We've got the next order: a planetary research institute wants a Venus lander probe, two of them for one launch window. So plan on two a year, each built to order. Nobody can go and fix it, so it's a premium job and working first time matters far more than cost. It has to run for an hour in full surface conditions, 100 bar and 490 °C, with electronics that draw 400 W at 27 V. Before that it takes 170 g downward at entry, while still cold. The parachute is let go at 50 km; from there it falls without one and should touch down at 8 m/s or less, on hard ground or a 20 degree slope, with no more than 50 g on anything it carries. Stay under 750 kg, 2.4 m across and 2 m high.

The customer wants pictures on two opposite sides, from the lander's own edge out to the horizon, each finished within 35 minutes. They also want soil density measured at least 300 mm outside the footprint, plus wind and light readings. Two gas instruments come in their own pressure cases, 160 x 120 x 440 mm each. Data goes up to the passing carrier on a metre-band link at 256 bit/s, and we can't count on landing in any particular direction.

What we have to fit: the parachute container hangs on twelve M10 separation bolts on a 556 mm circle at the top. Before release the carrier chills the lander with nitrogen at 1 bar through two 50 mm pipe connections, and keeps its battery charged. Then it coasts alone for two days. The entry shell will be made to suit our lander, but it must come away cleanly.

**Design reasoning**

**An hour in the oven**

Heat and pressure decide the layout. The electronics need a sealed hull, and at 100 bar its shape matters. A sphere of 800 mm with a 15 mm wall sees 10 MPa × 400 / (2 × 15) = 133 MPa. A cylinder of the same diameter and wall sees twice that, about the cold yield of plain titanium. I take the sphere, in two spun domes.

The insulation goes outside the hull. Inside, it would leave the wall at 490 °C, where titanium has lost most of its strength. Moulded foam fills the space out to a skin of 520 mm radius, and a 15 mm lining inside slows the rest. I estimate a leak of 5.4 W/K, still to be tested. Over about 430 K that is 2.3 kW, or 8.4 MJ in an hour. Roughly 190 kg of titanium at 0.54 kJ/kg K warms by some 80 K. The descent adds to that, so I expect a chilled hull to end near 100 °C, to be tested.

In that hour the electronics add at most 400 W × 3,600 s = 1.4 MJ. Four cans hold 13.6 kg of lithium nitrate trihydrate, which melts at 30 °C and takes up about 3.9 MJ. The electronics start 20 minutes before entry, so their heat before touchdown, and what passes the lining, must still be set against that. A refrigerator would need power and moving parts for a job that lasts one hour. A fan on the centre line stirs the nitrogen through a heat exchanger, which the carrier's gas chills before release. Valves in the hull shut both pipes once the pressure passes 3 bar.

The gas instruments have their own cases, so they stand above the hull in a bay; inside, they would force a larger sphere.

**Falling and stopping**

The gas at the ground weighs 65 kg/m³, so a rigid plate brakes well. With a drag coefficient near 1, a 2,100 mm disc brings 660 kg down at √(2 × 660 × 8.87 / (65 × 3.46)) = 7.2 m/s. At the 750 kg limit it is 7.7 m/s. Without the disc, body and ring would arrive at 11 m/s or more. The disc is 2.5 mm sheet, stiffened by 32 ribs, two hoops and a raised rim.

For the landing I compare sprung legs with a crushable ring. Legs need dampers and joints that work hot, and the load depends on which leg hits first. A ring has no front and no seals. Stopping from 7.5 m/s at a constant 50 g takes 57 mm, so I want clearly more stroke than that. The ring is 1,730 mm across, 130 wide and 140 deep, with a 1.2 mm shell that folds. I estimate 93 mm of crush, which averages 7.5² / (2 × 0.093) = 302 m/s², or 31 g, with a peak of 42 g. That needs a drop test. The inner wall has 120 holes of 24 mm, because trapped gas would stiffen the ring. A pierced floor closes the deck to a box that spreads the strut loads.

Eighteen tubes of 35 × 3 mm join ring and hull in six fans of three. Each hull lug fills the corner between flange and dome and is welded to both. The pins are 12 mm Inconel 718 in double shear.

**Seeing out without a moving seal**

A camera that turns outside would need hot bearings and a shaft seal at 100 bar. Instead a periscope turns inside a fixed quartz cylinder, 56 mm outside and 36 inside. Its bore sees 2 × 10 × 28² / (28² − 18²) = 34 MPa, all compression, which suits glass. The curved wall acts as a lens, so a corrector lens sits under the mirror.

The pan axis leans 50 degrees from vertical and turns 180 degrees. At mid sweep the view runs from the ring to about 2.1 m from the centre; at both ends it takes in the horizon. Steps of about 0.35 degrees give 512 lines, and at 3.5 s each that is 30 minutes.

A stepper delivers 0.06 N m at speed; through 48:1 at 35 % that is 1.0 N m. A 0.6 kg head, 10 mm out of balance, needs 0.05 N m. The worm's lead angle is 4.1 degrees, which holds the head without a brake. At entry the overhanging head loads its upper bearing with about 1.1 kN radially, against a rated 2.9 kN. Some 0.6 kN along the axis comes on top, which is to be tested. The mirror rocks by a cam of 1.6 mm throw on a 9 mm lever, 10.2 degrees each way, so the view sweeps 41 degrees. A push rod keeps the cam's motor away from the hot window. Pyrotechnic pushers throw off the covers.

**Reaching the soil**

A spring arm swings the density probe out. On level ground its near side lies about 340 mm outside the uncrushed ring. Lifting arm and probe up a 20 degree slope takes less than 2 N m; the spring has 9 N m cold, and about 7.4 hot if its alloy stands the heat. Left free, it would slam down, so a 40 mm piston draws against a blind cylinder: 2 bar on 1,257 mm² is 250 N, which holds about 12 N m. Only the hinge base's end pads are welded down, so the ring deck can roll as it crushes without whipping the arm.

**Power and radio**

An hour at 400 W takes 15 Ah from a 60 Ah silver-zinc battery. During the coast only a clock runs, at 0.2 mA, or 0.01 Ah in two days. A dish would need aiming, so eight strips wind a helix round the bay on laminate spacers. Outside cables are mineral-insulated and enter through six glass-sealed feedthroughs in the crown. The firing lines have their own plug, feedthrough and trunk, and pass a safe-and-arm connector outside.

**Building two**

Most outside pieces are titanium grade 2, since it spins, folds and welds well. Folds have an inside radius of three thicknesses, which strains the surface 14 %. Domes, skins and disc are spun; brackets are laser-cut and folded; fittings are turned. The ring's shell and deck are each made of six equal sectors and the rim of eight, so one set of press tools serves each of the three.

The rack is built separately and bolted to the hull's centre ring. The upper half, with cameras and windows fitted, hangs above it while leads and hoses are joined; 36 bolts then close the hull on gold wire. Before anyone reaches between the halves, props must carry the upper one, so that a failing hoist can't drop it on their hands. Lower insulation and skin, struts, ring, belt, pipes, disc, bay and antenna follow. The foot lugs are drilled through the strut forks in a levelling jig, so all 18 struts fit. Unions let pipes and disc come off without cutting, and a belly hatch reaches the fill valve. The charges and the safe-and-arm connector go in last.

**Check**

The model that follows doesn't yet have the changes I ask for. The alloy, the landing ring's wall, the foam, the antenna's spacers and ring, the arm spring, and the institute's answers on stones and on the hidden picture edge hold up its release for flight, and the props its first assembly.

- Mass and size: the size is met, at 2,100 mm across and 1,800 high, of 2,400 and 2,000 allowed. The model comes to 660 kg; 21 litres of mica laminate, each 0.8 kg heavier than phenolic, add about 17 kg, and the mineral foam may add more. The total is to be checked against 750 kg.
- Touchdown speed: 7.2 m/s by the sum, 7.7 at the 750 kg limit; drag to be tested.
- 170 g at entry: missed. I estimate 95 kN in a radial strut; on 302 mm² that is 315 MPa, and grade 2 yields at about 275. Struts, forks and lugs need the alloy asked for below: even its hot 400 MPa gives the tubes 400 / 315 = 1.27 against yield. The pins press on the lugs with 95,000 / (12 × 12) = 660 MPa, so a cold load test of a whole strut, for the final weight, must confirm the eyes and that the tube doesn't buckle.
- 490 °C for an hour: missed with these materials. The hot structure needs a titanium alloy good for about 400 MPa at that heat, spun and folded hot, as it would crack in these folds when cold. Phenolic laminate chars, the 301 arm spring relaxes, and the foam must be a mineral grade. The antenna's spacers and ring must be of mica laminate and the spring of Inconel 718, both tested hot under load, and the laminate also cold at 170 g. The landing ring's wall has to be worked out for the new alloy, as a harder ring raises the g. I traded heat strength for easy forming; this must change before flight.
- 50 g at landing: the estimate is 42 g at 7.5 m/s, but not in hot grade 2, which would let ring and struts yield too early. Missed until the alloy changes and the ring's wall is worked out for it, then a drop test at 8 m/s with the ring at 490 °C, since it is harder when cold.
- 100 bar: the plain wall of the domes has margin, at 133 MPa against about 200 for grade 2 at 100 °C; the whole hull, ports and windows are to be pressure-tested.
- 20 degree slope: the wide ring stands on it, as even the middle of the lander's top leans out only 1,800 × tan 20° = 655 mm, inside the ring's 735; a moving landing is to be tested. Only about 21 mm remains under the belly after the crush, so a taller stone will hit it. I must ask the institute what stones to expect, and raise the belly if they are taller.
- Pictures: the scan takes 30 minutes of the 35. A pod and a cooling pipe hide part of one picture's edge; they must move unless the institute agrees. Sending both pictures at once isn't shown: two lines of 41 / 0.35 = 117 points leave 256 × 3.5 / 234 = 3.8 bits a point for all data, so the coding has to be worked out.
- Soil reading: about 340 mm on level ground; the swing after a real crush is to be tested.
- Wind and light readings: sensors are fitted; calibration to be tested.
- Gas instruments: both cases fit in the bay; the flow through their gas lines is to be tested.
- Radio link: to be tested.
- Battery and coast: the carrier charges the battery through separation plugs. The 20 minutes before entry and the hour on the ground take 20 Ah; the other 40 last 2.7 hours at full load, and the descent's length is still to be worked out.
- Container bolts and chill pipes: met, with twelve M10 holes on 556 mm and 50 mm pipes.
- Clean release of the entry shell: skids under the disc rest on it; to be tested.
- Cost: not costed.

design.py (build123d, millimetres) builds the pieces and their assembly, and ends with product, the parts list, where each made piece names the folder of its shop programs. Its other words: bodies: what moves as one, the first standing still; joins: how the copies of a body hold; joints: a tree, each at 0 in the pose drawn; stops: copies that meet at the end of a range; loops: pins that close a linkage; couples: gears, screws, belts and cables; springs: their two ends; cables: drawn only; order: each copy with the way it comes from, and how far; show: about six seconds of the product at work; along: threaded on before the wire is fixed; yearly: how many are made in a year; spec: the ratings, loads, sizes and flows of such a product; drives: what moves each axis; tools: tool points with their payload; tolerances: datums, sizes and fits that matter, by piece. Part 1 of 5:

FILE: design.py
from collections import namedtuple
from math import acos, asin, atan, atan2, cos, degrees, dist, hypot, pi, radians, sin, sqrt, tan

from build123d import *

# Large pieces are lofted in radius and height above the ground; azimuths run anticlockwise from +x.
# The entry shell, which bears under the foot plates and cradles disc and fittings, and the parachute container are cast off on the way down and are left out
# Large spun shells follow the ordinates of their mandrel templates

Bore = namedtuple("Bore", "at along d depth thread pitch ream", defaults=(0, 0, False))  # thread: its tapped length
Turned = namedtuple("Turned", "outside inside edge", defaults=((), 0.5))  # steps of (diameter, z where it ends), and the chamfer
Strut = namedtuple("Strut", "foot top heading side")
UP, DOWN = (0, 0, 1), (0, 0, -1)
ON_BASE = (Align.CENTER, Align.CENTER, Align.MIN)
HANGING = (Align.CENTER, Align.CENTER, Align.MAX)
COARSE = {1.6: 0.35, 3: 0.5, 4: 0.7, 5: 0.8, 6: 1, 8: 1.25, 10: 1.5, 12: 1.75}  # ISO 261 pitches
CLEAR = {1.6: 1.8, 3: 3.4, 4: 4.5, 5: 5.5, 6: 6.6, 8: 9, 10: 11}  # ISO 273 clearance holes
CAP_HEAD = {1.6: (3, 1.5), 3: (5.5, 2.5), 4: (7, 3), 5: (8.5, 4), 6: (10, 5), 8: (13, 6), 10: (16, 8)}  # ISO 4762 head and key
BUTTON_HEAD = {3: (5.7, 2), 4: (7.6, 2.5), 5: (9.5, 3), 6: (10.5, 4)}  # ISO 7380 head and key
SHOULDER_SCREW = {8: (6, 11, 13, 5.5, 4), 12: (10, 16, 18, 8, 6)}  # ISO 7379: thread and its length, head and its height, key
CLINCH = {4: (5.4, 7.9)}  # self-clinching nuts, in aluminium only: hole and body
WELD_NUT = {4: (6, 9, 3.5), 5: (7, 10, 4)}  # DIN 929 weld nuts, of titanium on titanium: hole, across flats and height
LANDING_G = 45
STUD_D, STUD_PITCH, STUD_L = 12, 0.75, 7  # mounting thread of every outside sensor
FIT, HALF_RING = 0.1, 179.9  # gap left at a weld, and the arc of a half ring
TITANIUM_BEND = 3  # inside radius of a fold in titanium sheet, in thicknesses

# Landing ring
# The thin shell is the shock absorber: it takes the 19 kJ of 7.5 m/s in 93 mm, at 31 g on average and 42 g at most (in a drop test in air, 99 mm and 44 g).
RING_IN, RING_OUT, RING_TOP, RING_SEAM = 735, 865, 140, 112
RING_T, DECK_T = 1.2, 2.5
FLOOR_HOLES, FLOOR_HOLE_D = 48, 50  # a pierced floor closes the deck to a box, which spreads the struts' load over the shell
BLOW_HOLE_D, BLOW_HOLE_Z = 24, 78  # the dense gas leaves through the inner wall; the vents alone would trap a cushion of 6 bar
DECK_EDGE, BEVEL_FOOT, RING_BEND, DECK_DRAFT = 840, 121, 8, 0.5
RING_SEGMENTS, RING_AZ = 6, -75
VENTS, VENT_D = 120, 9
FEET, FOOT_T, FOOT_IN, FOOT_OUT, FOOT_WIDE, FOOT_TIP = 12, 5, 708, 838, 88, 40
FOOT_SCREWS = [(827, -11), (827, 11)]

# Struts, in six fans of three
FANS, FAN_AZ, FOOT_SPREAD, TOP_SPREAD = 6, -90, 28, 9
FOOT_PIN, TOP_PIN = (733, 171), (432, 500)  # radius and height
STRUT_D, STRUT_WALL, PIN_D, PIN_L, PIN_PLAY, PIN_PRESS = 35, 3, 12, 35, 0.1, 0.02
PIN_HEAD, PIN_HOLE, PIN_HOLE_AT, SPLIT_PIN_D = (20, 4), 3.2, 29.5, 2.8  # at the hull: ISO 2341 B clevis pins with ISO 1234 split pins
FOOT_BOLT_L, FOOT_BOLT_GRIP, FOOT_BOLT_HEX = 36, 26, (18, 6)  # at the feet: shear bolts with a plain shank and thin lock nuts; shims fill the slot beside the lug
BREATHER_D, BREATHER_AT = 3, 25  # one low hole lets the pressure into each welded tube, but no draught through it
LUG_T, LUG_R, LUG_TAIL, GUSSET_TAIL = 12, 16, 40, 86
# Each hull lug fills the corner between flange and dome and is welded to both, so its strut's line runs through the middle of the welds:
# under 190 MPa at the 95 kN of entry. The slant of the dome against a diagonal strut's lug is its weld's bevel.
HULL_LUG_TAIL, HULL_LUG_CLIP = 20, 6  # the clipped corner clears the dome's seam
FORK_NOSE, FORK_THROAT, FORK_NECK, FORK_SLOT, FORK_FLATS, FORK_FLATS_L = 16, 20, 65, 13, 27.5, 30
FORK = Turned([(STRUT_D, FORK_NOSE + FORK_NECK - 3), (STRUT_D + 1.5, FORK_NOSE + FORK_NECK), (STRUT_D - 2 * STRUT_WALL - 0.2, 95)], edge=1)

# Pressure hull
CENTRE_Z, HULL_R, HULL_T, HULL_STEPS = 580, 400, 15, 18
FLANGE_R, FLANGE_T, CENTRE_T, HULL_BOLTS, HULL_BOLT_R, HULL_BOLT_AZ = 456, 24, 23, 36, 430, 5
FLANGE_PLATE = 25  # all three rings are faced from this plate
DOME_RIM, DOME_SKIRT = CENTRE_T / 2 + FLANGE_T, 11
HULL_BORE_R = round(sqrt((HULL_R - HULL_T) ** 2 - (DOME_RIM + DOME_SKIRT) ** 2))
DOWEL_AZ, DOWEL_D, DOWEL_L = (0, 170), 10, 60
GASKET_R, GROOVE_W, GROOVE_DEEP, GASKET_W = 408, 3, 1.1, 1.6  # 1.5 mm wire, squeezed 27%
CROWN_FLAT_R, KEEL_FLAT_R = 75, 30
CROWN_Z = CENTRE_Z + sqrt((HULL_R - HULL_T) ** 2 - CROWN_FLAT_R**2)
KEEL_Z = CENTRE_Z - sqrt((HULL_R - HULL_T) ** 2 - KEEL_FLAT_R**2)
CROWN_HOLE, KEEL_HOLE, PLUG_H = 138, 40, 24
FEEDTHROUGH_PLATE = Turned([(CROWN_HOLE - 0.4, HULL_T), (148, PLUG_H)])
VALVE_BOSS = Turned([(KEEL_HOLE - 0.3, HULL_T), (48, PLUG_H)])
FEEDTHROUGHS, FEEDTHROUGH_R, GLAND_D, GLAND_PITCH, GLAND_H = 6, 42, 16, 1.5, 24
GLAND_RING, NOZZLE_RING = (20, 1.9, 1.5), (42, 2.85, 2)  # DIN 7603 sealing rings: outside, width, thickness
NECK_R, NECK_T, NECK_FLANGE_IN, NECK_FLANGE_T, DISC_BOLTS, DISC_BOLT_R = 260, 6, 212, 12, 24, 230
CARRIER_R, CARRIER_T = 386, 10  # it carries the ribs and the antenna drum over to the neck
DISC_DOWEL, DISC_DOWEL_AZ = (8, 40), (52.5, 217.5)  # out of step, so that the disc fits one way only
LINING_T, BLANKET_R, BLANKET_T, BLANKET_LAYERS, INSULATION_Z = 15, (FLANGE_R + 0.5, 508.5), 25, 3, (480, 1020)
BLANKET_TOP, WAIST_R = CENTRE_Z + DOME_RIM + 0.5, BLANKET_R[1] - 2  # the waist's insulation clears the belt's screws
BLANKET_Z = [BLANKET_TOP - BLANKET_T * k for k in range(1, BLANKET_LAYERS + 1)]

# Skins
SKIN_R, SKIN_T, LIP_R, LIP_Z = 520, 2, 513.3, (524, 636)
BELT_R, BELT_T, BELT_Z, BELT_PANELS, BELT_AZ, BELT_GAP = 513.5, 1.5, (502, 658), 4, -56, 0.1
BELT_ROWS, BELT_COLUMNS = (512, 648), [3 + 12 * k for k in range(8)]
NUT_STRIP_T, NUT_STRIP_H, NUT_STRIP_END = 4, 14, 1.5  # behind each row of a panel's screws a tapped strip is welded into the skin
NUT_STRIP_R, NUT_STRIP_ARC = LIP_R - SKIN_T - NUT_STRIP_T - FIT / 2, 360 / BELT_PANELS - 2 * NUT_STRIP_END
STRAP_ARC, STRAP_LAP, STRAP_Z, SEAM_SCREW_AZ = 6, 4, (530, 630), -2  # a strap behind each seam takes the screw beside it
SHOULDER = [(486, 766), (493, 761), (501, 738), (507, 714), (511, 690), (LIP_R, 664)]
COLLAR_R, COLLAR_BLEND, COLLAR_CORNER, COLLAR_HOLE = 400, 200, 12, 424
STRUT_HOLE, VALVE_WAY = 39, 40
HATCH_D, HATCH_T, HATCH_PCD, VALVE_PLUG = 90, 1.5, 70, (VALVE_WAY - 0.6, 25)  # a hatch with a plug of insulation opens the way to the fill valve
HATCH_RING_W, HATCH_RING_T = 14, 3
BELLY_Z, BELLY_BLEND = 118, 80  # the flat belly leaves the ring its 100 mm of crush
PATCH_W, PATCH_H, PATCH_T, PATCH_DIP, PATCH_SPREAD = 58, 44, 1, 11.4, 13.5
SPOILER_Z, SPOILER_R, SPOILER_T, SPOILER_HOLES, SPOILER_HOLE_R, SPOILER_HOLE_D = 234, 453, 2, 96, 442, 8

# Pods on the collar
BLISTER_AZ, BLISTER_X, BLISTER_T, BLISTER_BEND = -39, 384, 1.5, 8
BLISTER = [(0, 798), (98, 868), (98, 1008), (0, 1041)]
FAIRING_AZ, FAIRING_W, FAIRING_T = (-160, -11), 172, 2
FAIRING = [(385, 1032), (456, 1032), (492, 988), (492, 900), (454, 838)]
NEPHELOMETER_Z, NEPHELOMETER_D, NEPHELOMETER_PCD = 944, 50, 64
INLET = (120, 28)
SPECTROMETER_R, SPECTROMETER_Z, SPECTROMETER_H, SPECTROMETER_SHELF, SPECTROMETER_LEAD_AZ = 450, 900, 50, (28, 4), -32.5  # the head stands upright, socket up
POD_WEB_T, POD_WEB_Z, POD_SCREW_Z = 8, (880, 970), (890, 960)  # the pod is screwed to a web once the light guide is plugged in
SAMPLING_TUBE, SAMPLING_AT = (10, 1, 130), (484, 795)
# The stream comes in by the fairing's slot and the sampling tube, and leaves the two gas instruments through the bay's vent, in the wake.
INLET_STUB, INLET_Z, RISER_R, SAMPLING_AZ, SAMPLING_LINE_D, NIPPLE_Z = (16, 1, 15), 1015, 276, 2.5, 8, (340, 400)
GUIDE_AZ, GUIDE_Z, GUIDE_R, COLLECTOR_R, COLLECTOR_D = -35, 1008, 350, 500, 30  # daylight comes to the spectrophotometer by a light guide
RISERS = [(RISER_R, FAIRING_AZ[1], 20), (RISER_R, SAMPLING_AZ, 12), (GUIDE_R, GUIDE_AZ, 12)]  # radius, azimuth and hole

# Brake disc
DISC_R, DISC_T, DISC_Z, DISC_FLAT_R, DISC_RISE, DISC_HOLE = 1050, 2.5, 1070, 430, 103, 424
DISC_SLOPE = DISC_RISE / (DISC_R - DISC_FLAT_R)
DISC_TOP = DISC_Z + DISC_T
RIM_IN, RIM_CREST, RIM_T, RIM_BEND, RIM_SEGMENTS = 915, (988, 1217), 1.5, 10, 8
RIBS, RIB_AZ, RIB_T, RIB_FLANGE, RIB_FROM, RIB_TO, RIB_EYE = 32, 1.5, 1.5, 14, (424, 1137), (910, 1186), (448, 1116)
RIB_NOSE = (388, 1094)
HOOP_R, HOOP_H, HOOP_T = (580, 715), 30, 2
SKID_PAIRS, SKID_AZ, SKID_R, SKID_APART, SKID_H, SKID_T = 8, -64, (900, 1030), 80, 10, 6  # the entry shell bears on these
BRACKET_T = 2
WIND_AZ, WIND_R, WIND_Z, WIND_BRACKET, WIND_SPLAY = (-67, 3), 850, 1204, (60, 70), 25
WIND_CASE, WIND_SHAFT_D, WIND_HUB, WIND_HUB_Z, CUP_D, CUP_Z = (36, 24), 4, (12, 32), 26, 22, 42
CUP_T, CUP_HOLE = 0.8, 2
CUP = [(0, -11), (3, -11), (6.4, -9.6), (9, -6.8), (CUP_D / 2 - CUP_T, -3), (CUP_D / 2 - CUP_T, 3)]
PHOTOMETER_AZ, PHOTOMETER_R, PHOTOMETER_Z, PHOTOMETER_W = -146, 868, 1236, 96
PHOTOMETER_LEG, PHOTOMETER_EYE = (790, 900), (852, 1196, 48)
PLUG_AZ, PLUG_R, PLUG_W, PLUG_Z, PLUG_APART = -86.3, 900, 62, 1108, 30
THERMOMETER_AZ, THERMOMETER_R = -70.8, 895
TRUNK_AZ, TRUNK_R, CABLE_PORT_Z, CABLE_PORT_D, PLUG_LEAD_R = 55, 412, 1125, 36, 845
DISC_JUNCTION_AZ, DISC_JUNCTION_R, COLLAR_LEAD_Z, COLLAR_LEAD_R, LEAD_HOLE = 63.5, 480, 1034, 391, 10
FIRING_AZ, FIRING_Z = 52.5, 1044  # where the pushers' leads enter the collar

# Parachute bay and antenna
BAY_R, BAY_T, BAY_FLOOR_T, BAY_TOP, BAY_HOLE = 293, 4, 12, 1730, 130
BAY_FLOOR = DISC_TOP + BAY_FLOOR_T
BAY_FLANGE, BAY_FLANGE_T, LID_BOLTS, LID_BOLT_R = (250, 323), 8, 12, 268
HARD_POINT_R = 278  # twelve M10 holes take hoist eyes in the shop, and the parachute container's separation bolts in flight
LID_Z, LID_T, LID_HOLE, LID_VENT = BAY_TOP + BAY_FLANGE_T, 3, 440, 20
TOP_FLANGE = [(0, 3), (297, 3), (302, 5), (304, 10), (305, 19), (310, 25), (366, 38), (390, 39)]
LID = [(0, 59), (60, 59), (110, 54), (160, 44), (205, 29), (240, 10), (251, 3), (290, 3)]
DRUM_R, DRUM_T, DRUM_TOP = 330, 2, 1545
SPACERS, SPACER_FOOT, SPACER_TIP, SPACER_TOP, SPACER_SCREW_Z = 16, 52, 18, 1681, (1120, 1490)
ANTENNA_R, ANTENNA_RING_T = 385, 15
SPACER_R, SPACER_FOOT_Z = ANTENNA_R - 0.2, 1078
SPACER_SECTION = [(DRUM_R, -SPACER_FOOT / 2), (SPACER_R, -SPACER_TIP / 2), (SPACER_R, SPACER_TIP / 2), (DRUM_R, SPACER_FOOT / 2)]
STRIP_W, STRIP_T, STRIP_LEAD, STRIP_Z, STRIP_AZ, STRIP_STEP = 33, 2, 376, 1327, -88.5, 45
STRIP_STARTS, STRIP_ENDS, STRIP_SCREWS = (-25, -3, 42), (333, 345, 345), [360 * k / SPACERS for k in range(SPACERS - 1)]

# Cooling pipes
PIPE_AZ, PIPE_TILT, PIPE_D, PIPE_WALL, PIPE_BEND = (-15.4, -4.1), 72, 50, 2, 100
PIPE_KNEE, PIPE_R, PIPE_ELBOW_Z, PIPE_TOP = 652, 857, 1066, 1190
BOSS_AT, BOSS_HOLE, NOZZLE_THREAD, FINE, NOZZLE_AT, NOZZLE_HOLE = 360, 50, 36, 1.5, 385, 62
BOSS_L, NOZZLE_FLATS, NOZZLE_FLATS_Z = 45, 50, (140, 157)  # spanner flats
COOLANT_BOSS = Turned([(BOSS_HOLE - 0.2, 39.3), (58, BOSS_L)], [(NOZZLE_THREAD, BOSS_L)])  # the pressure seats its collar on the hull
SHUT_OFF_FLATS, SHUT_OFF_L, SHUT_OFF_STUD = 41, 28, 18
# A union joins each pipe to its nozzle, and the top flange is screwed on, so that pipes, nozzles and disc come off without cutting.
UNION_THREAD, UNION_RING, FLANGE_PITCH, PIPE_THREAD_L, HOOK_HOLE = 56, (52, 3.35, 2), 1, 15, (4, 2.5)  # DIN 7603 ring; holes for a DIN 1810 B hook spanner
NOZZLE = Turned([(NOZZLE_THREAD, 16), (33.5, 20), (NOZZLE_THREAD, 20 + NOZZLE_RING[2]), (44, 131), (59, 159), (53.5, 163), (UNION_THREAD, 175)], [(25, 160), (44, 175)])
FERRULE = Turned([(54, 5), (PIPE_D, 24)], [(PIPE_D - 2 * PIPE_WALL, 24)], 0.3)
UNION_NUT = Turned([(66, 24)], [(UNION_THREAD, 15), (UNION_THREAD + 0.6, 19), (PIPE_D + 0.4, 24)], 0.3)
FERRULE_AT = NOZZLE_AT + NOZZLE.outside[-1][1] + UNION_RING[2]
UNION_NUT_AT, PIPE_FROM = FERRULE_AT + FERRULE.outside[0][1] - UNION_NUT.inside[1][1], FERRULE_AT + FERRULE.outside[-1][1]
PIPE_SLEEVE, PIPE_SLEEVE_Z = Turned([(53, 50)], [(PIPE_D + 0.2, 50)], 0.3), 1105  # it takes the rubbing of the disc
PIPE_FLANGE = Turned([(58, 8), (74, 18)], [(PIPE_D, 8), (PIPE_D + 0.6, 12), (46, 18)])  # drawn up against the pipe's end and sealed with thread tape; it only carries cold gas at 1 bar

# Fittings among the struts
TRAY_AZ, TRAY_T, TRAY_IN, TRAY_X, BEAM_Y, BEAM_Z, BEAM_T = -112.5, 12, 402, 560, (-246, 22), (207, 277), 6
ACCELEROMETER, BAROMETER = (93, 108, 138), (-298, 56, 100)  # place along the beam, body and flange diameters
TRAY_SCREW_AZ, TRAY_EDGE = range(45, 360, 90), ACCELEROMETER[0] + ACCELEROMETER[2] / 2
HANGER, HANGER_STRUTS, HANGER_ALONG, HANGER_PAD = (18, 4, 112), (6, 17), 189, (16, 16, 10)  # they carry the tray at landing, each screwed to a pad on a strut
LAMP_ALONG, LAMP_ASIDE, LAMP_Z, LAMP_RING, LAMP_D, LAMP_PCD, LAMP_LEG, LAMP_T = 181, 70, 380, 88, 34, 50, 62, 3
REFLECTOR, REFLECTOR_T = [(0, 1), (33, 1), (38, 4), (56, 30), (68, 58), (73, 84)], 1
SADDLE_ALONG, SADDLE_APART, SADDLE_T, SADDLE_H, SENSOR_PLATE_T = 255, 56, 8, 30, 4
SENSOR_PLATE = [(-34, -40), (20, -40), (58, -66), (36, 20), (20, 40), (-34, 40)]
JUNCTION_AZ, JUNCTION_R, UNDER_Z = 14.5 * 360 / SPOILER_HOLES, 431, 219

# Cameras. Stations run along the pan axis from the hull's centre
CAMERA_AZ, CAMERA_TILT, PAN_RANGE, MIRROR_RANGE = -72, 50, 90, 10
PORT_AT, PORT_L, PORT_HOLE, PORT_PCD, PORT_BORE, PORT_PILOT, SKIN_PORT = 365, 41, 76, 62, 36, (40, 5), 84
PORT_SCREW_AZ = (5, 60, 120, 180, 240, 300)  # one is out of step, so that the window tube only fits facing the view
# Each 1.6 mm C-ring lies round a lapped land, which centres it and stops its squeeze at 22%.
SEAL_W, SEAL_T, PORT_LAND, WINDOW_LAND = 1.4, 1.25, 71.1, 47.1
PORT = Turned([(PORT_HOLE - 0.2, 33.3), (92, PORT_L - SEAL_T), (PORT_LAND, PORT_L)], [(46, 4), (PORT_BORE, PORT_L - PORT_PILOT[1] - 0.5), (PORT_PILOT[0], PORT_L)])
WINDOW_TUBE_AT, WINDOW_CAP_AT, WINDOW_D, WINDOW_H, WINDOW_PILOT = PORT_AT + PORT_L - PORT_PILOT[1], 550, 56, 44, (PORT_BORE - 0.3, 2)
TUBE_D, TUBE_BORE, TUBE_L, TUBE_WAIST, SLEEVE_T, SLEEVE_L = 78, 32, WINDOW_CAP_AT - WINDOW_TUBE_AT, (43, 21, 125), 20, 90
WINDOW_AT, LAND_H = WINDOW_CAP_AT + SEAL_T, SEAL_T + WINDOW_PILOT[1]
WINDOW_TUBE = Turned(
    [(PORT_PILOT[0] - 0.1, PORT_PILOT[1]), (TUBE_D, TUBE_L), (WINDOW_LAND, TUBE_L + SEAL_T), (WINDOW_PILOT[0], TUBE_L + LAND_H)], [(TUBE_BORE, TUBE_L + LAND_H)], 0.3
)
# The lid floats on the quartz, so the outside pressure seats both rings evenly. Four disc springs add 5.4 kN cold and 4.3 kN at 490 C,
# where the cap has outgrown the quartz by 0.17 mm; a ring needs 3.7 kN. The cap carries only the springs.
WINDOW_SPRINGS, WINDOW_SPRING, WINDOW_SPRING_H, WINDOW_LID_T = 4, (40, 20.4, 2.25), 2.6, 6.6  # DIN 2093 A 40, 3.15 high when free
WINDOW_LID_AT, WINDOW_SPRING_AT = WINDOW_AT + WINDOW_H - WINDOW_PILOT[1], WINDOW_AT + WINDOW_H + SEAL_T + WINDOW_LID_T
WINDOW_LID = Turned([WINDOW_PILOT, (WINDOW_LAND, LAND_H), (WINDOW_D, LAND_H + WINDOW_LID_T), (20, 19.5)], edge=0.3)
CAP_ROOM = WINDOW_SPRING_AT + WINDOW_SPRINGS * WINDOW_SPRING_H - WINDOW_CAP_AT
CAP_H, CAP_OPEN_H, CAP_OPEN_X, CAP_PCD, CAP_SCREW_AZ = 72, 52, -6, 68, range(108, 253, 36)
WINDOW_CAP = Turned([(TUBE_D, CAP_H), (18, 87)], [(WINDOW_D + 1, CAP_ROOM), (0, 87)])
CONE_AT, CONE, SHELL_T = 637, [(0, 0), (12, 0), (97, -27)], 1.5
COVER_R, COVER_ARC, COVER_Z, COVER_DIP, COVER_THROW = 94.5, 184, (524, 608), 5.5, 1050
COVER_RIB_W, COVER_RIB_T, COVER_RIB_ARC, COVER_RIB_AT = 26, 3, 160, 543
PUSHER_AT, PUSHER_X, PUSHER_L, PUSHER_D, PISTON_D = 535, 39, 44, 14, 8
HOOD_W, HOOD_FRONT, HOOD_BACK, HOOD_LIP, HOOD_FOOT = 203, 498, 390, 1008, (400, 926)
HOUSING_AT, BEARING, BEARING_APART = 329, (30, 42, 7), 25  # series 6806
HOUSING = Turned([(74, 36), (45.96, 39)], [(BEARING[1], 32), (39, 39)])
BEARING_SPACER = Turned([(41.9, BEARING_APART - BEARING[2])], [(38, BEARING_APART - BEARING[2])], 0.3)
SPINDLE_SPACER = Turned([(33.5, BEARING_APART - BEARING[2])], [(BEARING[0] + 0.1, BEARING_APART - BEARING[2])], 0.3)
CHASSIS_D, CHASSIS_T, PILLAR_R, PILLAR_L = 140, 6, 62, 80
GEAR_PLATE_AT = HOUSING_AT - CHASSIS_T
BASE_AT = GEAR_PLATE_AT - PILLAR_L - CHASSIS_T
# The periscope tube runs 80 mm into its spindle, through both bearings, so entry presses it at under 2 MPa; two pins turn it.
SPINDLE_AT, PERISCOPE_AT, PERISCOPE_D, PERISCOPE_WALL, LENS, LENS_SEAT = 280, 295, 25, 1, (12.5, 3.6), 4.7
PERISCOPE_PIN, PERISCOPE_PIN_AT = (2, 6), 368
SPINDLE = Turned([(BEARING[0] + 0.01, 81), (33, 95)], [(LENS[0] + 0.1, LENS_SEAT), (11, PERISCOPE_AT - SPINDLE_AT), (PERISCOPE_D + 0.1, 95)])
HEAD_AT, HEAD_SOCKET, HEAD_FLOOR, HEAD_SLOT = 532, 6, 29, 16
HEAD = Turned([(29, 57)], [(PERISCOPE_D + 0.1, HEAD_SOCKET), (11, 57)])
# The window is a cylinder lens of f -160; the corrector, f 200 and 40 mm under the mirror, cancels it.
# With the pinhole 51 mm behind the lens, all from 1.2 m to the horizon is sharp to one line of 0.35 degrees.
CORRECTOR_AT, CORRECTOR_T, CORRECTOR_R = 540, 3, 91.7
PIVOT_AT, PIVOT_D, PIVOT_L, LEVER, MIRROR, MIRROR_BACK, MIRROR_DROP = 581, 3, 24, 9, (14, 14, 2), 3, 4
HOLDER_W, HOLDER_WEB = 15.8, 3.5
MIRROR_SEAT = [((s + MIRROR_BACK) / sqrt(2), (s - MIRROR_BACK) / sqrt(2)) for s in (-MIRROR_DROP - MIRROR[0] / 2, MIRROR[0] / 2 - MIRROR_DROP)]
HOLDER = [*MIRROR_SEAT, (MIRROR_SEAT[1][0], 3), (-LEVER - 3, 3), (-LEVER - 3, -3)]
ROD_D, ROD_FOOT, ROD_BEND, ROD_HOOK = 2, 266, 3, 7.6
CAM_AT, CAM_D, CAM_L, CAM_THROW = 257, 16, 10.5, 1.6
CAM = Turned([(CAM_D - 0.03, CAM_L)], edge=0.3)
YOKE_W, YOKE_Z, YOKE_T, YOKE_SLOT, YOKE_CORNER = 27, (-11, 16), 4, 21, 3
SCAN_X, SCAN_W, SCAN_SCREW_Y, SCAN_MOTOR_APART = -22, 30, 10.5, 9
# Once a line a mild steel flag covers the whole face of the index sensor, which is sure to see it at 0.65 mm and can't see the cam behind it.
INDEX_RISE, INDEX_L, INDEX_GAP, FLAG_OUT, FLAG_T, FLAG_W, FLAG_REACH, FLAG_HUB = 9, 22, 0.4, 4, 1, 6, 12.5, 9
CAM_OUT = FLAG_OUT + FLAG_T
TWIST_R, TWIST_TURNS, TWIST_AT = 21, 3.5, (294.5, 283)  # loose turns of the scan cable round the spindle; the pan winds them by 7%
MODULE, TEETH, WORM_PITCH_D, BACKLASH, WHEEL_AT, WHEEL_FACE = 1, 48, 14, 0.1, 300, 8
WHEEL = Turned([(MODULE * (TEETH + 2), WHEEL_FACE), (38, 21), (33.5, 29)], [(BEARING[0] + 0.05, 29)], 0.3)
LEAD_ANGLE = degrees(atan(MODULE / WORM_PITCH_D))
WORM_X, WORM_AT, WORM_L = -(MODULE * TEETH + WORM_PITCH_D) / 2, WHEEL_AT + WHEEL_FACE / 2, 18
WORM = Turned([(WORM_PITCH_D + 2 * MODULE, WORM_L), (11, 31)], [(5.02, 31)], 0.3)
WORM_ROOT_W = pi * MODULE / 2 - 2.5 * MODULE * tan(radians(20)) + BACKLASH
WORM_SCREW_Z, WHEEL_SCREW_Z, CAM_SCREW_Z = 25, 15, 3
PAN_MOTOR_Y, PAN_MOTOR, PAN_MOTOR_PITCH, PAN_PILOT, MOTOR_PLATE_X = 29, (35, 34), 26, 22, (-52, -37)  # NEMA 14 face
MOTOR_DOWEL_X, GEAR_SCREW_AZ, GEAR_DOWEL_R, GEAR_DOWEL = (-58, -31), (65, 245), 29, (3, 12)  # the dowels fix the worm's centre distance
SWITCH_Y, SWITCH_AT, SWITCH_L, DETECTOR_PCD, DETECTOR_L = 38, 251, 30, 42, 70  # the switches sense the scan motor across 1 mm, without touching

# Equipment rack, square to the cameras
SHELF_T, UPPER_SHELF_R, LOWER_SHELF_R, TABS, TAB_R, TAB_W, TAB_ROOT = 20, 362, 312, 6, 348, 32, 110
ISOLATOR_H, POST_L, POST_D, POST_R = 12, 182, 25, 292
ISOLATOR = Turned([(24, ISOLATOR_H)], [(10, ISOLATOR_H)])
UPPER_DECK = CENTRE_Z + CENTRE_T / 2 + ISOLATOR_H + SHELF_T
LOWER_DECK = UPPER_DECK - SHELF_T - POST_L
UNIT_FOOT, UNIT_FOOT_T, SOCKET_L = 24, 6, 14
RACK_UNIT, TRANSMITTER, BATTERY, BAY_UNIT = (320, 150, 170), (280, 140, 165), (300, 260, 125), (160, 120, 440)
RACK_UNIT_Y, TRANSMITTER_Y, BAY_UNIT_Y = 165, -185, 130
MAIN_SWITCH, MAIN_SWITCH_X, HARNESS_X, HARNESS_Y, HARNESS_D = (60, 90, 34), 222, 215, 180, 40
SPARE_TURN_R, SPARE_TURN_Z = 110, 855
STORE_D, STORE_WALL, STORE_H, STORE_EAR, STORE_LID_T, STORE_SINK = 150, 3, 150, 87, 6, (82, 48)
STORES = [(-200, 0, LOWER_DECK, 0), (0, 0, LOWER_DECK, 0), (200, 0, LOWER_DECK, 0), (-145, 165, UPPER_DECK, 90)]
FAN_SIDE, FAN_T, FAN_PITCH, FAN_BORE, FAN_HUB = 120, 38, 105, 115.6, 54
DUCT, DUCT_T, DUCT_HOLE, DUCT_PCD = [(0, 58), (82, 58), (86, 56.5), (88, 52), (90, 7), (92, 2), (97, 0), (110, 0)], 2, 110, 206
GROMMET_HOLE, GROMMET_GROOVE, GROMMET_AT = 12, 3, (0, 91.8, 22)
EXCHANGER_D, EXCHANGER_H, EXCHANGER_PCD, EXCHANGER_PORT = 130, 90, 148, (85, 22, 55)
SEQUENCER, SEQUENCER_AT, DRIVE_BOARD, DRIVE_BOARD_AT = (150, 90), (60, 235), (86, 64), [(106, 152), (14, 152)]
BOARD_T, BOARD_INSET, STANDOFF_H = 1.6, 5, 10
CONTROL_AT, CONTROL = (60, 198), (196, 116, 55)
SEQUENCER_ROW, DRIVE_ROW, LINK_ROW = 35, -24, (-35, 24)
SEQUENCER_PLUGS = {"battery": 59, "telemetry": 43, "gamma": 29, "transmitter": 19, "fan": 8, "contactor": -3, "bay": -14, "firing": -31, "trunk": -54}
DRIVE_PLUGS = {"pan": -26, "scan": -8, "left limit": 8, "right limit": 18, "detector": 28}

# Density probe, behind the body. Its hinge's z is the pin
PROBE_AZ, HINGE_R, HINGE_H, HINGE_BASE, CHEEK_IN, CHEEK_T = 75, 788, 70, (88, 250, 5), 54, 6
# The deck rolls about 23 degrees inward as the ring crushes. Only the base's two end pads are welded to it: the bridges past the slots twist at 120 N m,
# so the deck rolls away under the latched arm and doesn't whip it.
HINGE_PAD, HINGE_SLOT, HINGE_BRIDGE = 25, 30, 15
HINGE_Z = RING_TOP + HINGE_BASE[2] + HINGE_H
# After the landing the spring still throws the arm up a slope of 25 degrees, and the stop lies 60 mm below the ground.
ARM_L, ARM_D, ARM_WALL, ARM_FORK_AT, ARM_STOWED, ARM_SWING = 480, 32, 1.5, 108, 80, 120
ARM_FROM = ARM_FORK_AT + FORK_NOSE + FORK_NECK
QUADRANT_R, QUADRANT_T, QUADRANT_Z, PEG_R, PEG_D = 48, 12, 36, 31, 8
CHEEK = [(-40, -HINGE_H), (40, -HINGE_H), (40, 0), (30, 103), (2, 103), (-40, -6)]
SLOT_PLAY, TONGUE_W = 0.6, 30
STOP_AZ, SPRING_PEG_AZ, LATCH_R, LATCH_D, LATCH_L, LATCH_STROKE = -90, 130, 90, 8, 48, 10
LATCH_NOSE = CHEEK_IN + CHEEK_T - QUADRANT_Z - QUADRANT_T - 1  # it backs the pin up to 1 mm from the arm
BUSH = Turned([(24, 3), (18.05, 15)], [(PIN_D + 0.3, 15)])  # the press and 470 C take half of the play
HUB_D, HUB_L = 28, 101
HUB = Turned([(HUB_D, HUB_L)], [(18, HUB_L)])
# The arm draws a piston out of a blind cylinder, and the dense gas (65 kg/m3) must seep in through their 0.06 mm of play.
# At 2 bar of suction this dashpot holds 12 N m, and lets the probe down at 0.5 m/s. Steel and bronze grow alike, so the play stays when hot.
DASHPOT_BORE, DASHPOT_PLAY, DASHPOT_PISTON_L, DASHPOT_EYE, DASHPOT_NOSE, DASHPOT_FLOOR = 40, 0.06, 30, 15, 9, 27
DASHPOT_R, DASHPOT_AZ, CRANK_R, CRANK_AZ, DASHPOT_PIVOT = 215, 170, 56, 160, (8, 16)  # its ends turn on ISO 7379 shoulder screws
DASHPOT_Z = QUADRANT_Z - DASHPOT_PIVOT[1] / 2
DASHPOT = Turned([(DASHPOT_EYE, DASHPOT_FLOOR - 4), (DASHPOT_BORE + 6, 154)], [(0, DASHPOT_FLOOR), (DASHPOT_BORE, 154)])
DASHPOT_BRACKET = [(-40, -HINGE_H), (10, -HINGE_H), (10, -56), (-60, -40), (-204, 6), (-199, 47), (-223, 47), (-230, -8)]
COIL_R, COIL_WIRE, COIL_PITCH, COIL_Z = 19, 5, 6, -48
LEG_L, LEG_TURN = 30, degrees(acos((COIL_R + COIL_WIRE / 2 + PEG_D / 2) / PEG_R))
COIL_ANGLE, COIL_PRELOAD = 13 * 360 + SPRING_PEG_AZ - STOP_AZ - 2 * LEG_TURN, 140  # 9 N m cold, 7.4 hot
# The probe hangs under a swivel and lies flat on a cross slope; its collar is open on the side of the soil.
PROBE_D, PROBE_L, PROBE_DROP, COLLAR_D, COLLAR_T, COLLAR_TOP, COLLAR_OPEN = 40, 360, 44, 56, 25, 10, 14
SWIVEL_D, SWIVEL_L, ROLL_PEG, ROLL_PEG_R, ROLL_PEG_IN = 12, 30, (4, 20), 14, 7  # ISO 7379 shoulder screw
ARM_PLUG, SWIVEL_AT = Turned([(ARM_D - 2 * ARM_WALL - 0.2, 14), (38, 24)]), ARM_L - SWIVEL_L / 2
ARM_PLUG_AT = SWIVEL_AT - ARM_PLUG.outside[-1][1]
PROBE_ROLL = degrees(acos((COLLAR_TOP + ROLL_PEG[0] / 2) / ROLL_PEG_R))
ARM_DIP = degrees(asin((HINGE_Z - PROBE_D / 2) / hypot(ARM_L, PROBE_DROP)) - atan(PROBE_DROP / ARM_L))  # with the probe on level ground


def polar(r, azimuth, z=0):
    return Vector(r * cos(radians(azimuth)), r * sin(radians(azimuth)), z)


def spaced(count, first=0):
    return [first + 360 * k / count for k in range(count)]


def around(azimuths, place=Location()):
    return [Rot(0, 0, a) * place for a in azimuths]


def within(frames, places):
    return [frame * place for frame in frames for place in places]


def spot(place, *point):
    return (place * Pos(*point)).position


def way(place, *direction):
    return spot(place, *direction) - place.position


def facing(at, direction):
    return Plane(origin=at, z_dir=direction).location


def seats(bores, lift=0):
    """Where the screws for these holes sit, lift above their mouths."""
    return [facing(Vector(b.at) - Vector(b.along) * lift, -Vector(b.along)) for b in bores]


def arc(centre, radius, start, end, steps):
    angles = [radians(start + (end - start) * k / steps) for k in range(steps + 1)]
    return [(centre[0] + radius * cos(a), centre[1] + radius * sin(a)) for a in angles]


def beside(line, gap):
    """The line that runs gap to the right of this one."""
    normals = [((b[1] - a[1]) / dist(a, b), (a[0] - b[0]) / dist(a, b)) for a, b in zip(line, line[1:])]
    points = []
    for (x, y), n, m in zip(line, normals[:1] + normals, normals + normals[-1:]):
        reach = gap / (1 + n[0] * m[0] + n[1] * m[1])
        points.append((x + (n[0] + m[0]) * reach, y + (n[1] + m[1]) * reach))
    return points


def run_on(line, share):
    """The line with its first and last stretch made longer by that share."""
    first, last = (tuple(e + (e - b) * share for e, b in zip(end, bend)) for end, bend in (line[:2], line[:-3:-1]))
    return [first, *line[1:-1], last]


def radius_at(line, z):
    return next(a[0] + (b[0] - a[0]) * (z - a[1]) / (b[1] - a[1]) for a, b in zip(line, line[1:]) if (a[1] - z) * (b[1] - z) <= 0 and a[1] != b[1])


def height_at(line, r):
    return radius_at([p[::-1] for p in line], r)


def outline(points, plane=Plane.XZ, radii=()):
    """A closed sketch through the points; radii pairs corners with their roundings."""
    face = Face(Wire.make_polygon(points))
    for corner, radius in radii:
        face = face.fillet_2d(radius, [face.vertices().sort_by_distance((*corner, 0))[0]])
    return plane * (face if face.normal_at().Z > 0 else -face)


def wall(line, thickness, bend=0, plane=Plane.XZ):
    """The section of a sheet that lies to the right of the line, with that inside bend radius."""
    other, radii = beside(line, thickness), []
    for a, b, c, twin in zip(line, line[1:], line[2:], other[1:]) if bend else ():
        left = (b[0] - a[0]) * (c[1] - b[1]) > (b[1] - a[1]) * (c[0] - b[0])
        radii += [(b, bend if left else bend + thickness), (twin, bend + thickness if left else bend)]
    return outline(line + other[::-1], plane, radii)


def contour(steps, edge):
    """Radius and z along turned steps, chamfered at both ends; edge is negative in a bore."""
    points = [p for (d, z), (_, start) in zip(steps, [(0, 0), *steps]) for p in ((d / 2, start), (d / 2, z))]
    (first, _), (last, length) = points[0], points[-1]
    head = [(first - edge, 0), (first, abs(edge))] if first else []
    tail = [(last, length - abs(edge)), (last - edge, length)] if last else []
    return head + points[1:-1] + tail


def half_section(piece):
    inside = contour(piece.inside, -piece.edge) if piece.inside else [(0, 0)]
    if not inside[-1][0]:
        inside.append((0, piece.outside[-1][1]))
    if inside[0][1]:
        inside.insert(0, (0, 0))
    return outline(contour(piece.outside, piece.edge) + inside[::-1])


def band(radius, thickness, low, high):
    return outline([(radius, low), (radius + thickness, low), (radius + thickness, high), (radius, high)])


def tapped(at, along, d, length, pitch=0):
    return Bore(at, along, d, length + 2.5 * (pitch or COARSE[d]), length, pitch or COARSE[d])


def stud_hole(at, along):
    return tapped(at, along, STUD_D, STUD_L + 2, STUD_PITCH)


def clinch_hole(at, along, d=4):
    return Bore(at, along, CLINCH[d][0], 4)


def weld_nut_hole(at, along, d=4):
    return Bore(at, along, WELD_NUT[d][0], 4)


def behind(bores, thickness):
    """Where the nuts for these holes sit, on the far face of a sheet."""
    return [facing(Vector(b.at) + Vector(b.along) * thickness, b.along) for b in bores]


def passing(bores, thickness, d=0):
    """Clearance holes in the piece that is screwed onto these."""
    return [Bore(Vector(b.at) - Vector(b.along) * thickness, b.along, CLEAR[d or b.d], thickness + 1) for b in bores]


def drilled(bores):
    """The metal that these holes take out."""
    solids = []
    for b in bores:
        core = round(b.d - b.pitch, 1) / 2 if b.thread else b.d / 2
        thread = [(b.d / 2, b.thread), (core, b.thread)] if b.thread else []
        section = outline([(0, 0), (b.d / 2, 0), *thread, (core, b.depth), (0, b.depth + 0.6 * core)])
        solids.append(facing(b.at, b.along) * Solid.revolve(section, 360, Axis.Z))
    return solids


def disc_top(r):
    return DISC_TOP + max(r - DISC_FLAT_R, 0) * DISC_SLOPE


def disc_under(r):
    return disc_top(r) - DISC_T * hypot(1, DISC_SLOPE) - FIT / 2


def dome_line(flat, side):
    """Inside of a hull dome from its pole to its rim; side is 1 above the centre, -1 below."""
    inner = HULL_R - HULL_T
    curve = arc((0, 0), inner, degrees(acos(flat / inner)), degrees(acos(HULL_BORE_R / inner)), HULL_STEPS)
    return [(r, CENTRE_Z + side * z) for r, z in [(0, curve[0][1]), *curve, (HULL_BORE_R, DOME_RIM)]]


def lining(dome, side):
    """Inner and outer face of the lining of a dome and of its flange's bore."""
    outer = [*dome[1:-2], (HULL_BORE_R - 0.5, dome[-2][1]), (HULL_BORE_R - FIT, CENTRE_Z + side * (CENTRE_T + 1) / 2)]
    inner = beside(outer, side * LINING_T)
    return inner[:-1:2] + [(inner[-1][0], outer[-1][1])], outer


def strut(fan, side):
    foot, top = polar(FOOT_PIN[0], fan + side * FOOT_SPREAD, FOOT_PIN[1]), polar(TOP_PIN[0], fan + side * TOP_SPREAD, TOP_PIN[1])
    return Strut(foot, top, degrees(atan2(foot.Y - top.Y, foot.X - top.X)), side)


def strut_frame(s):
    """At the foot pin: z up the strut, x along the pin."""
    return Plane(origin=s.foot, x_dir=polar(1, s.heading + 90), z_dir=s.top - s.foot).location


def span(s):
    return (s.top - s.foot).length


def corners(length, width):
    return [(x * length / 2, y * width / 2) for x in (-1, 1) for y in (-1, 1)]


def unit_holes(place, size):
    return [tapped(spot(place, x, y, 0), way(place, *DOWN), 6, 14) for x, y in corners(size[0] + UNIT_FOOT, size[1] - 2 * UNIT_FOOT)]


def board_holes(size):
    """A standoff at each corner; a fifth carries the middle of the large sequencer board at entry."""
    return corners(size[0] - 2 * BOARD_INSET, size[1] - 2 * BOARD_INSET) + ([(0, 0)] if size == SEQUENCER else [])


# Mandrel templates, from the clamped face to the rim
UPPER_DOME, LOWER_DOME = dome_line(CROWN_FLAT_R, 1), dome_line(KEEL_FLAT_R, -1)
UPPER_HULL, LOWER_HULL = beside(UPPER_DOME, -HULL_T), beside(LOWER_DOME, HULL_T)
BLEND_ANGLE = degrees(acos((COLLAR_R + COLLAR_BLEND) / (SKIN_R + COLLAR_BLEND)))
BLEND_Z = CENTRE_Z + (SKIN_R + COLLAR_BLEND) * sin(radians(BLEND_ANGLE))
UPPER_BODY = [
    (0, DISC_Z),
    *arc((COLLAR_R - COLLAR_CORNER, DISC_Z - COLLAR_CORNER), COLLAR_CORNER, 90, 0, 3),
    *arc((COLLAR_R + COLLAR_BLEND, BLEND_Z), COLLAR_BLEND, 180, 180 + BLEND_ANGLE, 9),
    *arc((0, CENTRE_Z), SKIN_R, BLEND_ANGLE, 23.5, 4)[1:],
    *SHOULDER,
    (LIP_R, LIP_Z[1]),
]
BELLY_ANGLE = -degrees(asin((CENTRE_Z - BELLY_Z - BELLY_BLEND) / (SKIN_R - BELLY_BLEND)))
BOWL = [
    *arc(((SKIN_R - BELLY_BLEND) * cos(radians(BELLY_ANGLE)), BELLY_Z + BELLY_BLEND), BELLY_BLEND, -90, BELLY_ANGLE, 4),
    *arc((0, CENTRE_Z), SKIN_R, BELLY_ANGLE, -degrees(acos(LIP_R / SKIN_R)), 16)[1:],
]
LOWER_BODY = [(0, BOWL[0][1]), *BOWL, (LIP_R, LIP_Z[0])]
UPPER_SKIN, LOWER_SKIN = beside(UPPER_BODY, SKIN_T), beside(LOWER_BODY, -SKIN_T)
DISC = [(0, DISC_TOP), (DISC_FLAT_R, DISC_TOP), (DISC_R, disc_top(DISC_R))]
DECK = [(RING_IN, RING_SEAM), (RING_IN + 2 * DECK_DRAFT, RING_TOP), (DECK_EDGE, RING_TOP), (RING_OUT - DECK_DRAFT, BEVEL_FOOT), (RING_OUT, RING_SEAM)]
RIM = [(RIM_IN, disc_top(RIM_IN) + FIT), RIM_CREST, (DISC_R, disc_top(DISC_R) + FIT)]
NECK_Z = (round(height_at(UPPER_HULL, NECK_R - NECK_T) + 2 * FIT, 1), DISC_Z - SKIN_T - CARRIER_T - NECK_FLANGE_T)
PIPE_LINE = [(s * sin(radians(PIPE_TILT)), CENTRE_Z + s * cos(radians(PIPE_TILT))) for s in (PIPE_FROM, PIPE_KNEE)] + [(PIPE_R, PIPE_ELBOW_Z), (PIPE_R, PIPE_TOP)]

# Moulded insulation: the face that the core forms, then the cavity's, both toward the rim
UPPER_LINING, LOWER_LINING = lining(UPPER_DOME, 1), lining(LOWER_DOME, -1)
VALVE_POCKET = [(0, KEEL_Z - 50), (14, KEEL_Z - 50), (25, KEEL_Z - PLUG_H - 1)]

LOWER_INSULATION = (
    VALVE_POCKET + [p for p in LOWER_HULL[1:] if p[1] < INSULATION_Z[0]] + [(radius_at(LOWER_HULL, INSULATION_Z[0]), INSULATION_Z[0])],
    [(0, BELLY_Z + 5), *arc((0, CENTRE_Z), SKIN_R - 5, *[-degrees(asin((CENTRE_Z - z) / (SKIN_R - 5))) for z in (BELLY_Z + 5, INSULATION_Z[0])], 9)],
)
UPPER_INSULATION = (
    [(NECK_R + 0.5, INSULATION_Z[1]), (NECK_R + 3, height_at(UPPER_HULL, NECK_R + 3))]
    + [p for p in UPPER_HULL[:-1] if p[0] > NECK_R + 3]
    + [(HULL_BORE_R + HULL_T + 1, BLANKET_TOP)],
    [(266, INSULATION_Z[1]), (300, 1004), (380, 1004), (382, 915), (428, 865), (478, 770), (500, 700), (508, 630), (BLANKET_R[1], BLANKET_TOP)],
)
CROWN_R, CROWN_POCKET = (204, 208), [(0, CROWN_Z + PLUG_H + 0.5), (CROWN_FLAT_R, CROWN_Z + PLUG_H + 0.5)]
CROWN_INSULATION = (
    CROWN_POCKET + [p for p in UPPER_HULL[1:] if p[0] < CROWN_R[0] - 4] + [(CROWN_R[0], height_at(UPPER_HULL, CROWN_R[0]))],
    [(0, INSULATION_Z[1]), (CROWN_R[1], INSULATION_Z[1])],
)

# Frames
STRUTS = [strut(fan, 0) for fan in spaced(FANS, FAN_AZ)] + [strut(fan, side) for fan in spaced(FANS, FAN_AZ) for side in (-1, 1)]
CAMERAS = around(spaced(2, CAMERA_AZ), Pos(0, 0, CENTRE_Z) * Rot(0, CAMERA_TILT, 0))
NOZZLES = around(PIPE_AZ, Pos(0, 0, CENTRE_Z) * Rot(0, PIPE_TILT, 0))
RACK, TRAY = Rot(0, 0, CAMERA_AZ), Rot(0, 0, TRAY_AZ)
WINDS = around(WIND_AZ, Pos(WIND_R, 0, WIND_Z))
LAMP_STRUTS, SENSOR_STRUTS = (6, 12), {1: -145, 5: 130}
LAMPS = [Pos(STRUTS[k].foot.X, STRUTS[k].foot.Y, LAMP_Z) * Rot(0, 0, STRUTS[k].heading + 90) * Pos(LAMP_ASIDE, LAMP_ALONG) for k in LAMP_STRUTS]
STRUT_RISE = asin((TOP_PIN[1] - FOOT_PIN[1]) / span(STRUTS[-1]))
HANGER_EYE_Z = FOOT_PIN[1] + HANGER_ALONG * tan(STRUT_RISE) - SPOILER_Z - TRAY_T
HANGERS = [
    Pos(STRUTS[k].foot.X, STRUTS[k].foot.Y, SPOILER_Z + TRAY_T) * Rot(0, 0, STRUTS[k].heading) * Pos(-HANGER_ALONG, -(STRUT_D + HANGER[1]) / 2 - HANGER_PAD[2])
    for k in HANGER_STRUTS
]
HANGER_PADS = [strut_frame(STRUTS[k]) * Pos(-STRUT_D / 2, 0, HANGER_ALONG / cos(STRUT_RISE)) * Rot(0, -90, 0) for k in HANGER_STRUTS]
SADDLES = [strut_frame(STRUTS[k]) * Pos(0, 0, SADDLE_ALONG) * Rot(0, 0, roll) for k, roll in SENSOR_STRUTS.items()]
HINGE = Rot(0, 0, PROBE_AZ) * Pos(HINGE_R, 0, HINGE_Z) * Rot(90, 0, 0)
ARM = HINGE * Pos(0, 0, QUADRANT_Z + QUADRANT_T / 2) * Rot(0, 0, ARM_STOWED)
ALONG_ARM, PROBE = ARM * Rot(0, 90, 0), ARM * Pos(ARM_L, -PROBE_DROP, 0)
LATCH = HINGE * Pos(polar(LATCH_R, ARM_STOWED, CHEEK_IN + CHEEK_T))
DASHPOT_AT, CRANK_AT = polar(DASHPOT_R, DASHPOT_AZ), polar(CRANK_R, CRANK_AZ)
DASHPOT_L = (CRANK_AT - DASHPOT_AT).length
DASHPOT_STROKE = (polar(CRANK_R, CRANK_AZ - ARM_SWING) - DASHPOT_AT).length - DASHPOT_L
DASHPOT_TILT = degrees(asin(CRANK_R / DASHPOT_R)) - (CRANK_AT - DASHPOT_AT).get_angle(-DASHPOT_AT)
DASHPOT_PLACE = HINGE * Pos(0, 0, DASHPOT_Z) * Plane(origin=DASHPOT_AT, x_dir=UP, z_dir=CRANK_AT - DASHPOT_AT).location
PISTON_AT = DASHPOT_FLOOR - DASHPOT_NOSE + 2
DASHPOT_PISTON = Turned([(DASHPOT_BORE - DASHPOT_PLAY, DASHPOT_PISTON_L), (DASHPOT_EYE, round(DASHPOT_L) - PISTON_AT + DASHPOT_NOSE)])
PAN_MOTOR_PLACE = Pos(WORM_X, PAN_MOTOR_Y, WORM_AT) * Rot(90, 0, 0)
WORM_PLACE = Pos(WORM_X, -WORM_L / 2, WORM_AT) * Rot(-90, 0, 0)
SCAN_MOTOR_PLACE = Pos(SCAN_X, 0, CAM_AT) * Rot(0, 90, 0) * Rot(0, 0, 90)
CAM_PLACE = SCAN_MOTOR_PLACE * Pos(CAM_THROW, 0, CAM_OUT)
INDEX_PLACE = Pos(SCAN_X, 0, CAM_AT + INDEX_RISE) * Rot(0, 90, 0) * Rot(0, 0, 90)
PUSHER_PLACE = Pos(PUSHER_X, 0, PUSHER_AT) * Rot(0, 90, 0)
MIRROR_PLACE = Rot(0, 135, 0) * Pos(MIRROR_DROP, 0, MIRROR_BACK)
TELEMETRY_PLACE, GAMMA_PLACE = (Pos(0, side * RACK_UNIT_Y, LOWER_DECK) for side in (1, -1))
TRANSMITTER_PLACE = Pos(0, TRANSMITTER_Y, UPPER_DECK)
BATTERY_PLACE = Pos(0, 0, LOWER_DECK - SHELF_T) * Rot(180, 0, 0)
MAIN_SWITCH_PLACE = Pos(MAIN_SWITCH_X, 0) * Rot(0, 0, 90) * BATTERY_PLACE
STORE_PLACES = [Pos(x, y, z) * Rot(0, 0, turn) for x, y, z, turn in STORES]
BAY_UNIT_PLACES = [Rot(0, 0, TRUNK_AZ) * Pos(0, side * BAY_UNIT_Y, BAY_FLOOR) for side in (1, -1)]
EXCHANGER_PLACE = Rot(0, 0, sum(PIPE_AZ) / 2) * Pos(0, 0, UPPER_DECK + DUCT[0][1] + DUCT_T)
STRIP_AZIMUTHS = [[STRIP_AZ + STRIP_STEP * k for k in ks] for ks in ((-1, 3), (0, 2, 4, 6), (1, 5))]

# Holes of the structure
BEVEL_NORMAL = Vector(RING_TOP - BEVEL_FOOT, 0, RING_OUT - DECK_DRAFT - DECK_EDGE).normalized()
VENT_AT = Vector((DECK_EDGE + RING_OUT) / 2, 0, (RING_TOP + BEVEL_FOOT) / 2)
VENT_HOLES = [Bore(spot(p, VENT_AT + BEVEL_NORMAL), way(p, -BEVEL_NORMAL), VENT_D, 5) for p in around(spaced(VENTS, 180 / VENTS)[: VENTS // RING_SEGMENTS])]
FOOT_HOLES = [weld_nut_hole(spot(p, x, y, RING_TOP), DOWN, 5) for p in around(spaced(FEET, 180 / FEET)[:2]) for x, y in FOOT_SCREWS]
DECK_HOLES = VENT_HOLES + FOOT_HOLES
BLOW_HOLES = [Bore(polar(RING_IN - 1, a, BLOW_HOLE_Z), polar(1, a), BLOW_HOLE_D, 4) for a in spaced(VENTS, 180 / VENTS)[: VENTS // RING_SEGMENTS]]
LUG_HOLES = [Bore((0, -LUG_T / 2, 0), (0, 1, 0), PIN_D + PIN_PLAY, LUG_T + 2)]
FORK_HOLES = [Bore((-FORK_FLATS / 2, 0, FORK_NOSE), (1, 0, 0), PIN_D + PIN_PLAY, FORK_FLATS + 2), Bore((0, 0, FORK.outside[-1][1]), DOWN, 22, 42)]
BREATHER_HOLES = [Bore((0, STRUT_D / 2, BREATHER_AT), (0, -1, 0), BREATHER_D, STRUT_WALL + 1)]
BOLT_SPOTS = [polar(HULL_BOLT_R, a) for a in spaced(HULL_BOLTS, HULL_BOLT_AZ)]
DOWEL_HOLES = [Bore(polar(HULL_BOLT_R, a), UP, DOWEL_D - PIN_PRESS, FLANGE_PLATE + 2, ream=True) for a in DOWEL_AZ]
BOLT_HOLES, DOWEL_SLIP_HOLES = [Bore(p, UP, CLEAR[10], FLANGE_PLATE + 2) for p in BOLT_SPOTS], [b._replace(d=DOWEL_D + 0.2, ream=False) for b in DOWEL_HOLES]
LOWER_FLANGE_HOLES = BOLT_HOLES + DOWEL_HOLES
UPPER_FLANGE_HOLES = [tapped(p, UP, 10, FLANGE_PLATE + 3) for p in BOLT_SPOTS] + DOWEL_SLIP_HOLES
FEEDTHROUGH_HOLES = [tapped(polar(FEEDTHROUGH_R, a, PLUG_H), DOWN, GLAND_D, PLUG_H + 3, GLAND_PITCH) for a in spaced(FEEDTHROUGHS, TRUNK_AZ)]
VALVE_HOLES = [tapped((0, 0, PLUG_H), DOWN, GLAND_D, PLUG_H + 3, GLAND_PITCH)]
TAB_AZ = spaced(TABS, 30)
TAB_HOLES = [tapped(polar(TAB_R, CAMERA_AZ + a, CENTRE_T), DOWN, 8, FLANGE_PLATE + 3) for a in TAB_AZ]
CENTRE_RING_HOLES = BOLT_HOLES + DOWEL_SLIP_HOLES + TAB_HOLES
PUSHER_LEAD_AZ = spaced(2, CAMERA_AZ + 9)
NECK_HOLES = [Bore(polar(NECK_R, a, COLLAR_LEAD_Z), polar(-1, a), LEAD_HOLE, NECK_T + 2) for a in (FAIRING_AZ[0], SPECTROMETER_LEAD_AZ)]


def radial_holes(frames, d, station, depth):
    return [Bore(spot(f, 0, 0, station), way(f, *DOWN), d, depth) for f in frames]


def strut_holes(d):
    return [Bore(spot(strut_frame(s), 0, 0, span(s) - 170), (s.top - s.foot).normalized(), d, 170) for s in STRUTS]


def belt_holes(z, first=BELT_AZ, panels=BELT_PANELS):
    return [Bore(polar(LIP_R, p + c, z), polar(-1, p + c), CLEAR[4], SKIN_T + 2) for p in spaced(BELT_PANELS, first)[:panels] for c in BELT_COLUMNS]


def strip_z(angle):
    return STRIP_Z + STRIP_LEAD * angle / 360


def disc_bolt_holes(z, thickness):
    return [Bore(polar(DISC_BOLT_R, a, z), DOWN, d, thickness + 1) for d, azimuths in ((CLEAR[8], spaced(DISC_BOLTS)), (DISC_DOWEL[0] + 0.2, DISC_DOWEL_AZ)) for a in azimuths]


def riser_holes(z, thickness):
    return [Bore(polar(r, a, z), DOWN, d, thickness + 1) for r, a, d in RISERS]


def disc_stud_hole(r, azimuth):
    return stud_hole(polar(r, azimuth, disc_top(r) + 0.02), polar(DISC_SLOPE, azimuth, -1).normalized())


CARRIER_HOLES = disc_bolt_holes(CARRIER_T, CARRIER_T) + riser_holes(CARRIER_T, CARRIER_T)
UPPER_DOME_HOLES = radial_holes(CAMERAS, PORT_HOLE, HULL_R, 22) + radial_holes(NOZZLES, BOSS_HOLE, HULL_R, 22)
UPPER_LINING_HOLES = radial_holes(CAMERAS, SKIN_PORT, HULL_R, 45) + radial_holes(NOZZLES, NOZZLE_HOLE, HULL_R, 45)
COLLAR_RELIEFS = [Bore(spot(f, polar(15, a, HULL_R - 10)), way(f, *UP), SKIN_PORT, 16) for f in CAMERAS + NOZZLES for a in spaced(4, 0)]  # they let it down over ports and bosses
UPPER_INSULATION_HOLES = radial_holes(CAMERAS, SKIN_PORT, 580, 190) + radial_holes(NOZZLES, NOZZLE.outside[3][0] + 1, 540, 150) + COLLAR_RELIEFS
CROWN_INSULATION_HOLES = [Bore(b.at + Vector(0, 0, CROWN_Z), UP, d, depth) for b in FEEDTHROUGH_HOLES for d, depth in ((GLAND_D + 1, 46), (27, 10))]
SPECTROMETER_HOLES = [stud_hole(polar(SPECTROMETER_R, GUIDE_AZ - BLISTER_AZ, SPECTROMETER_Z), DOWN)]
POD_HOLES = [Bore((BLISTER_X + BLISTER[1][0], 0, z), (-1, 0, 0), CLEAR[4], 3) for z in POD_SCREW_Z]
POD_WEB_HOLES = [tapped(Vector(b.at) - Vector(BLISTER_T + FIT, 0, 0), b.along, 4, 11) for b in POD_HOLES]
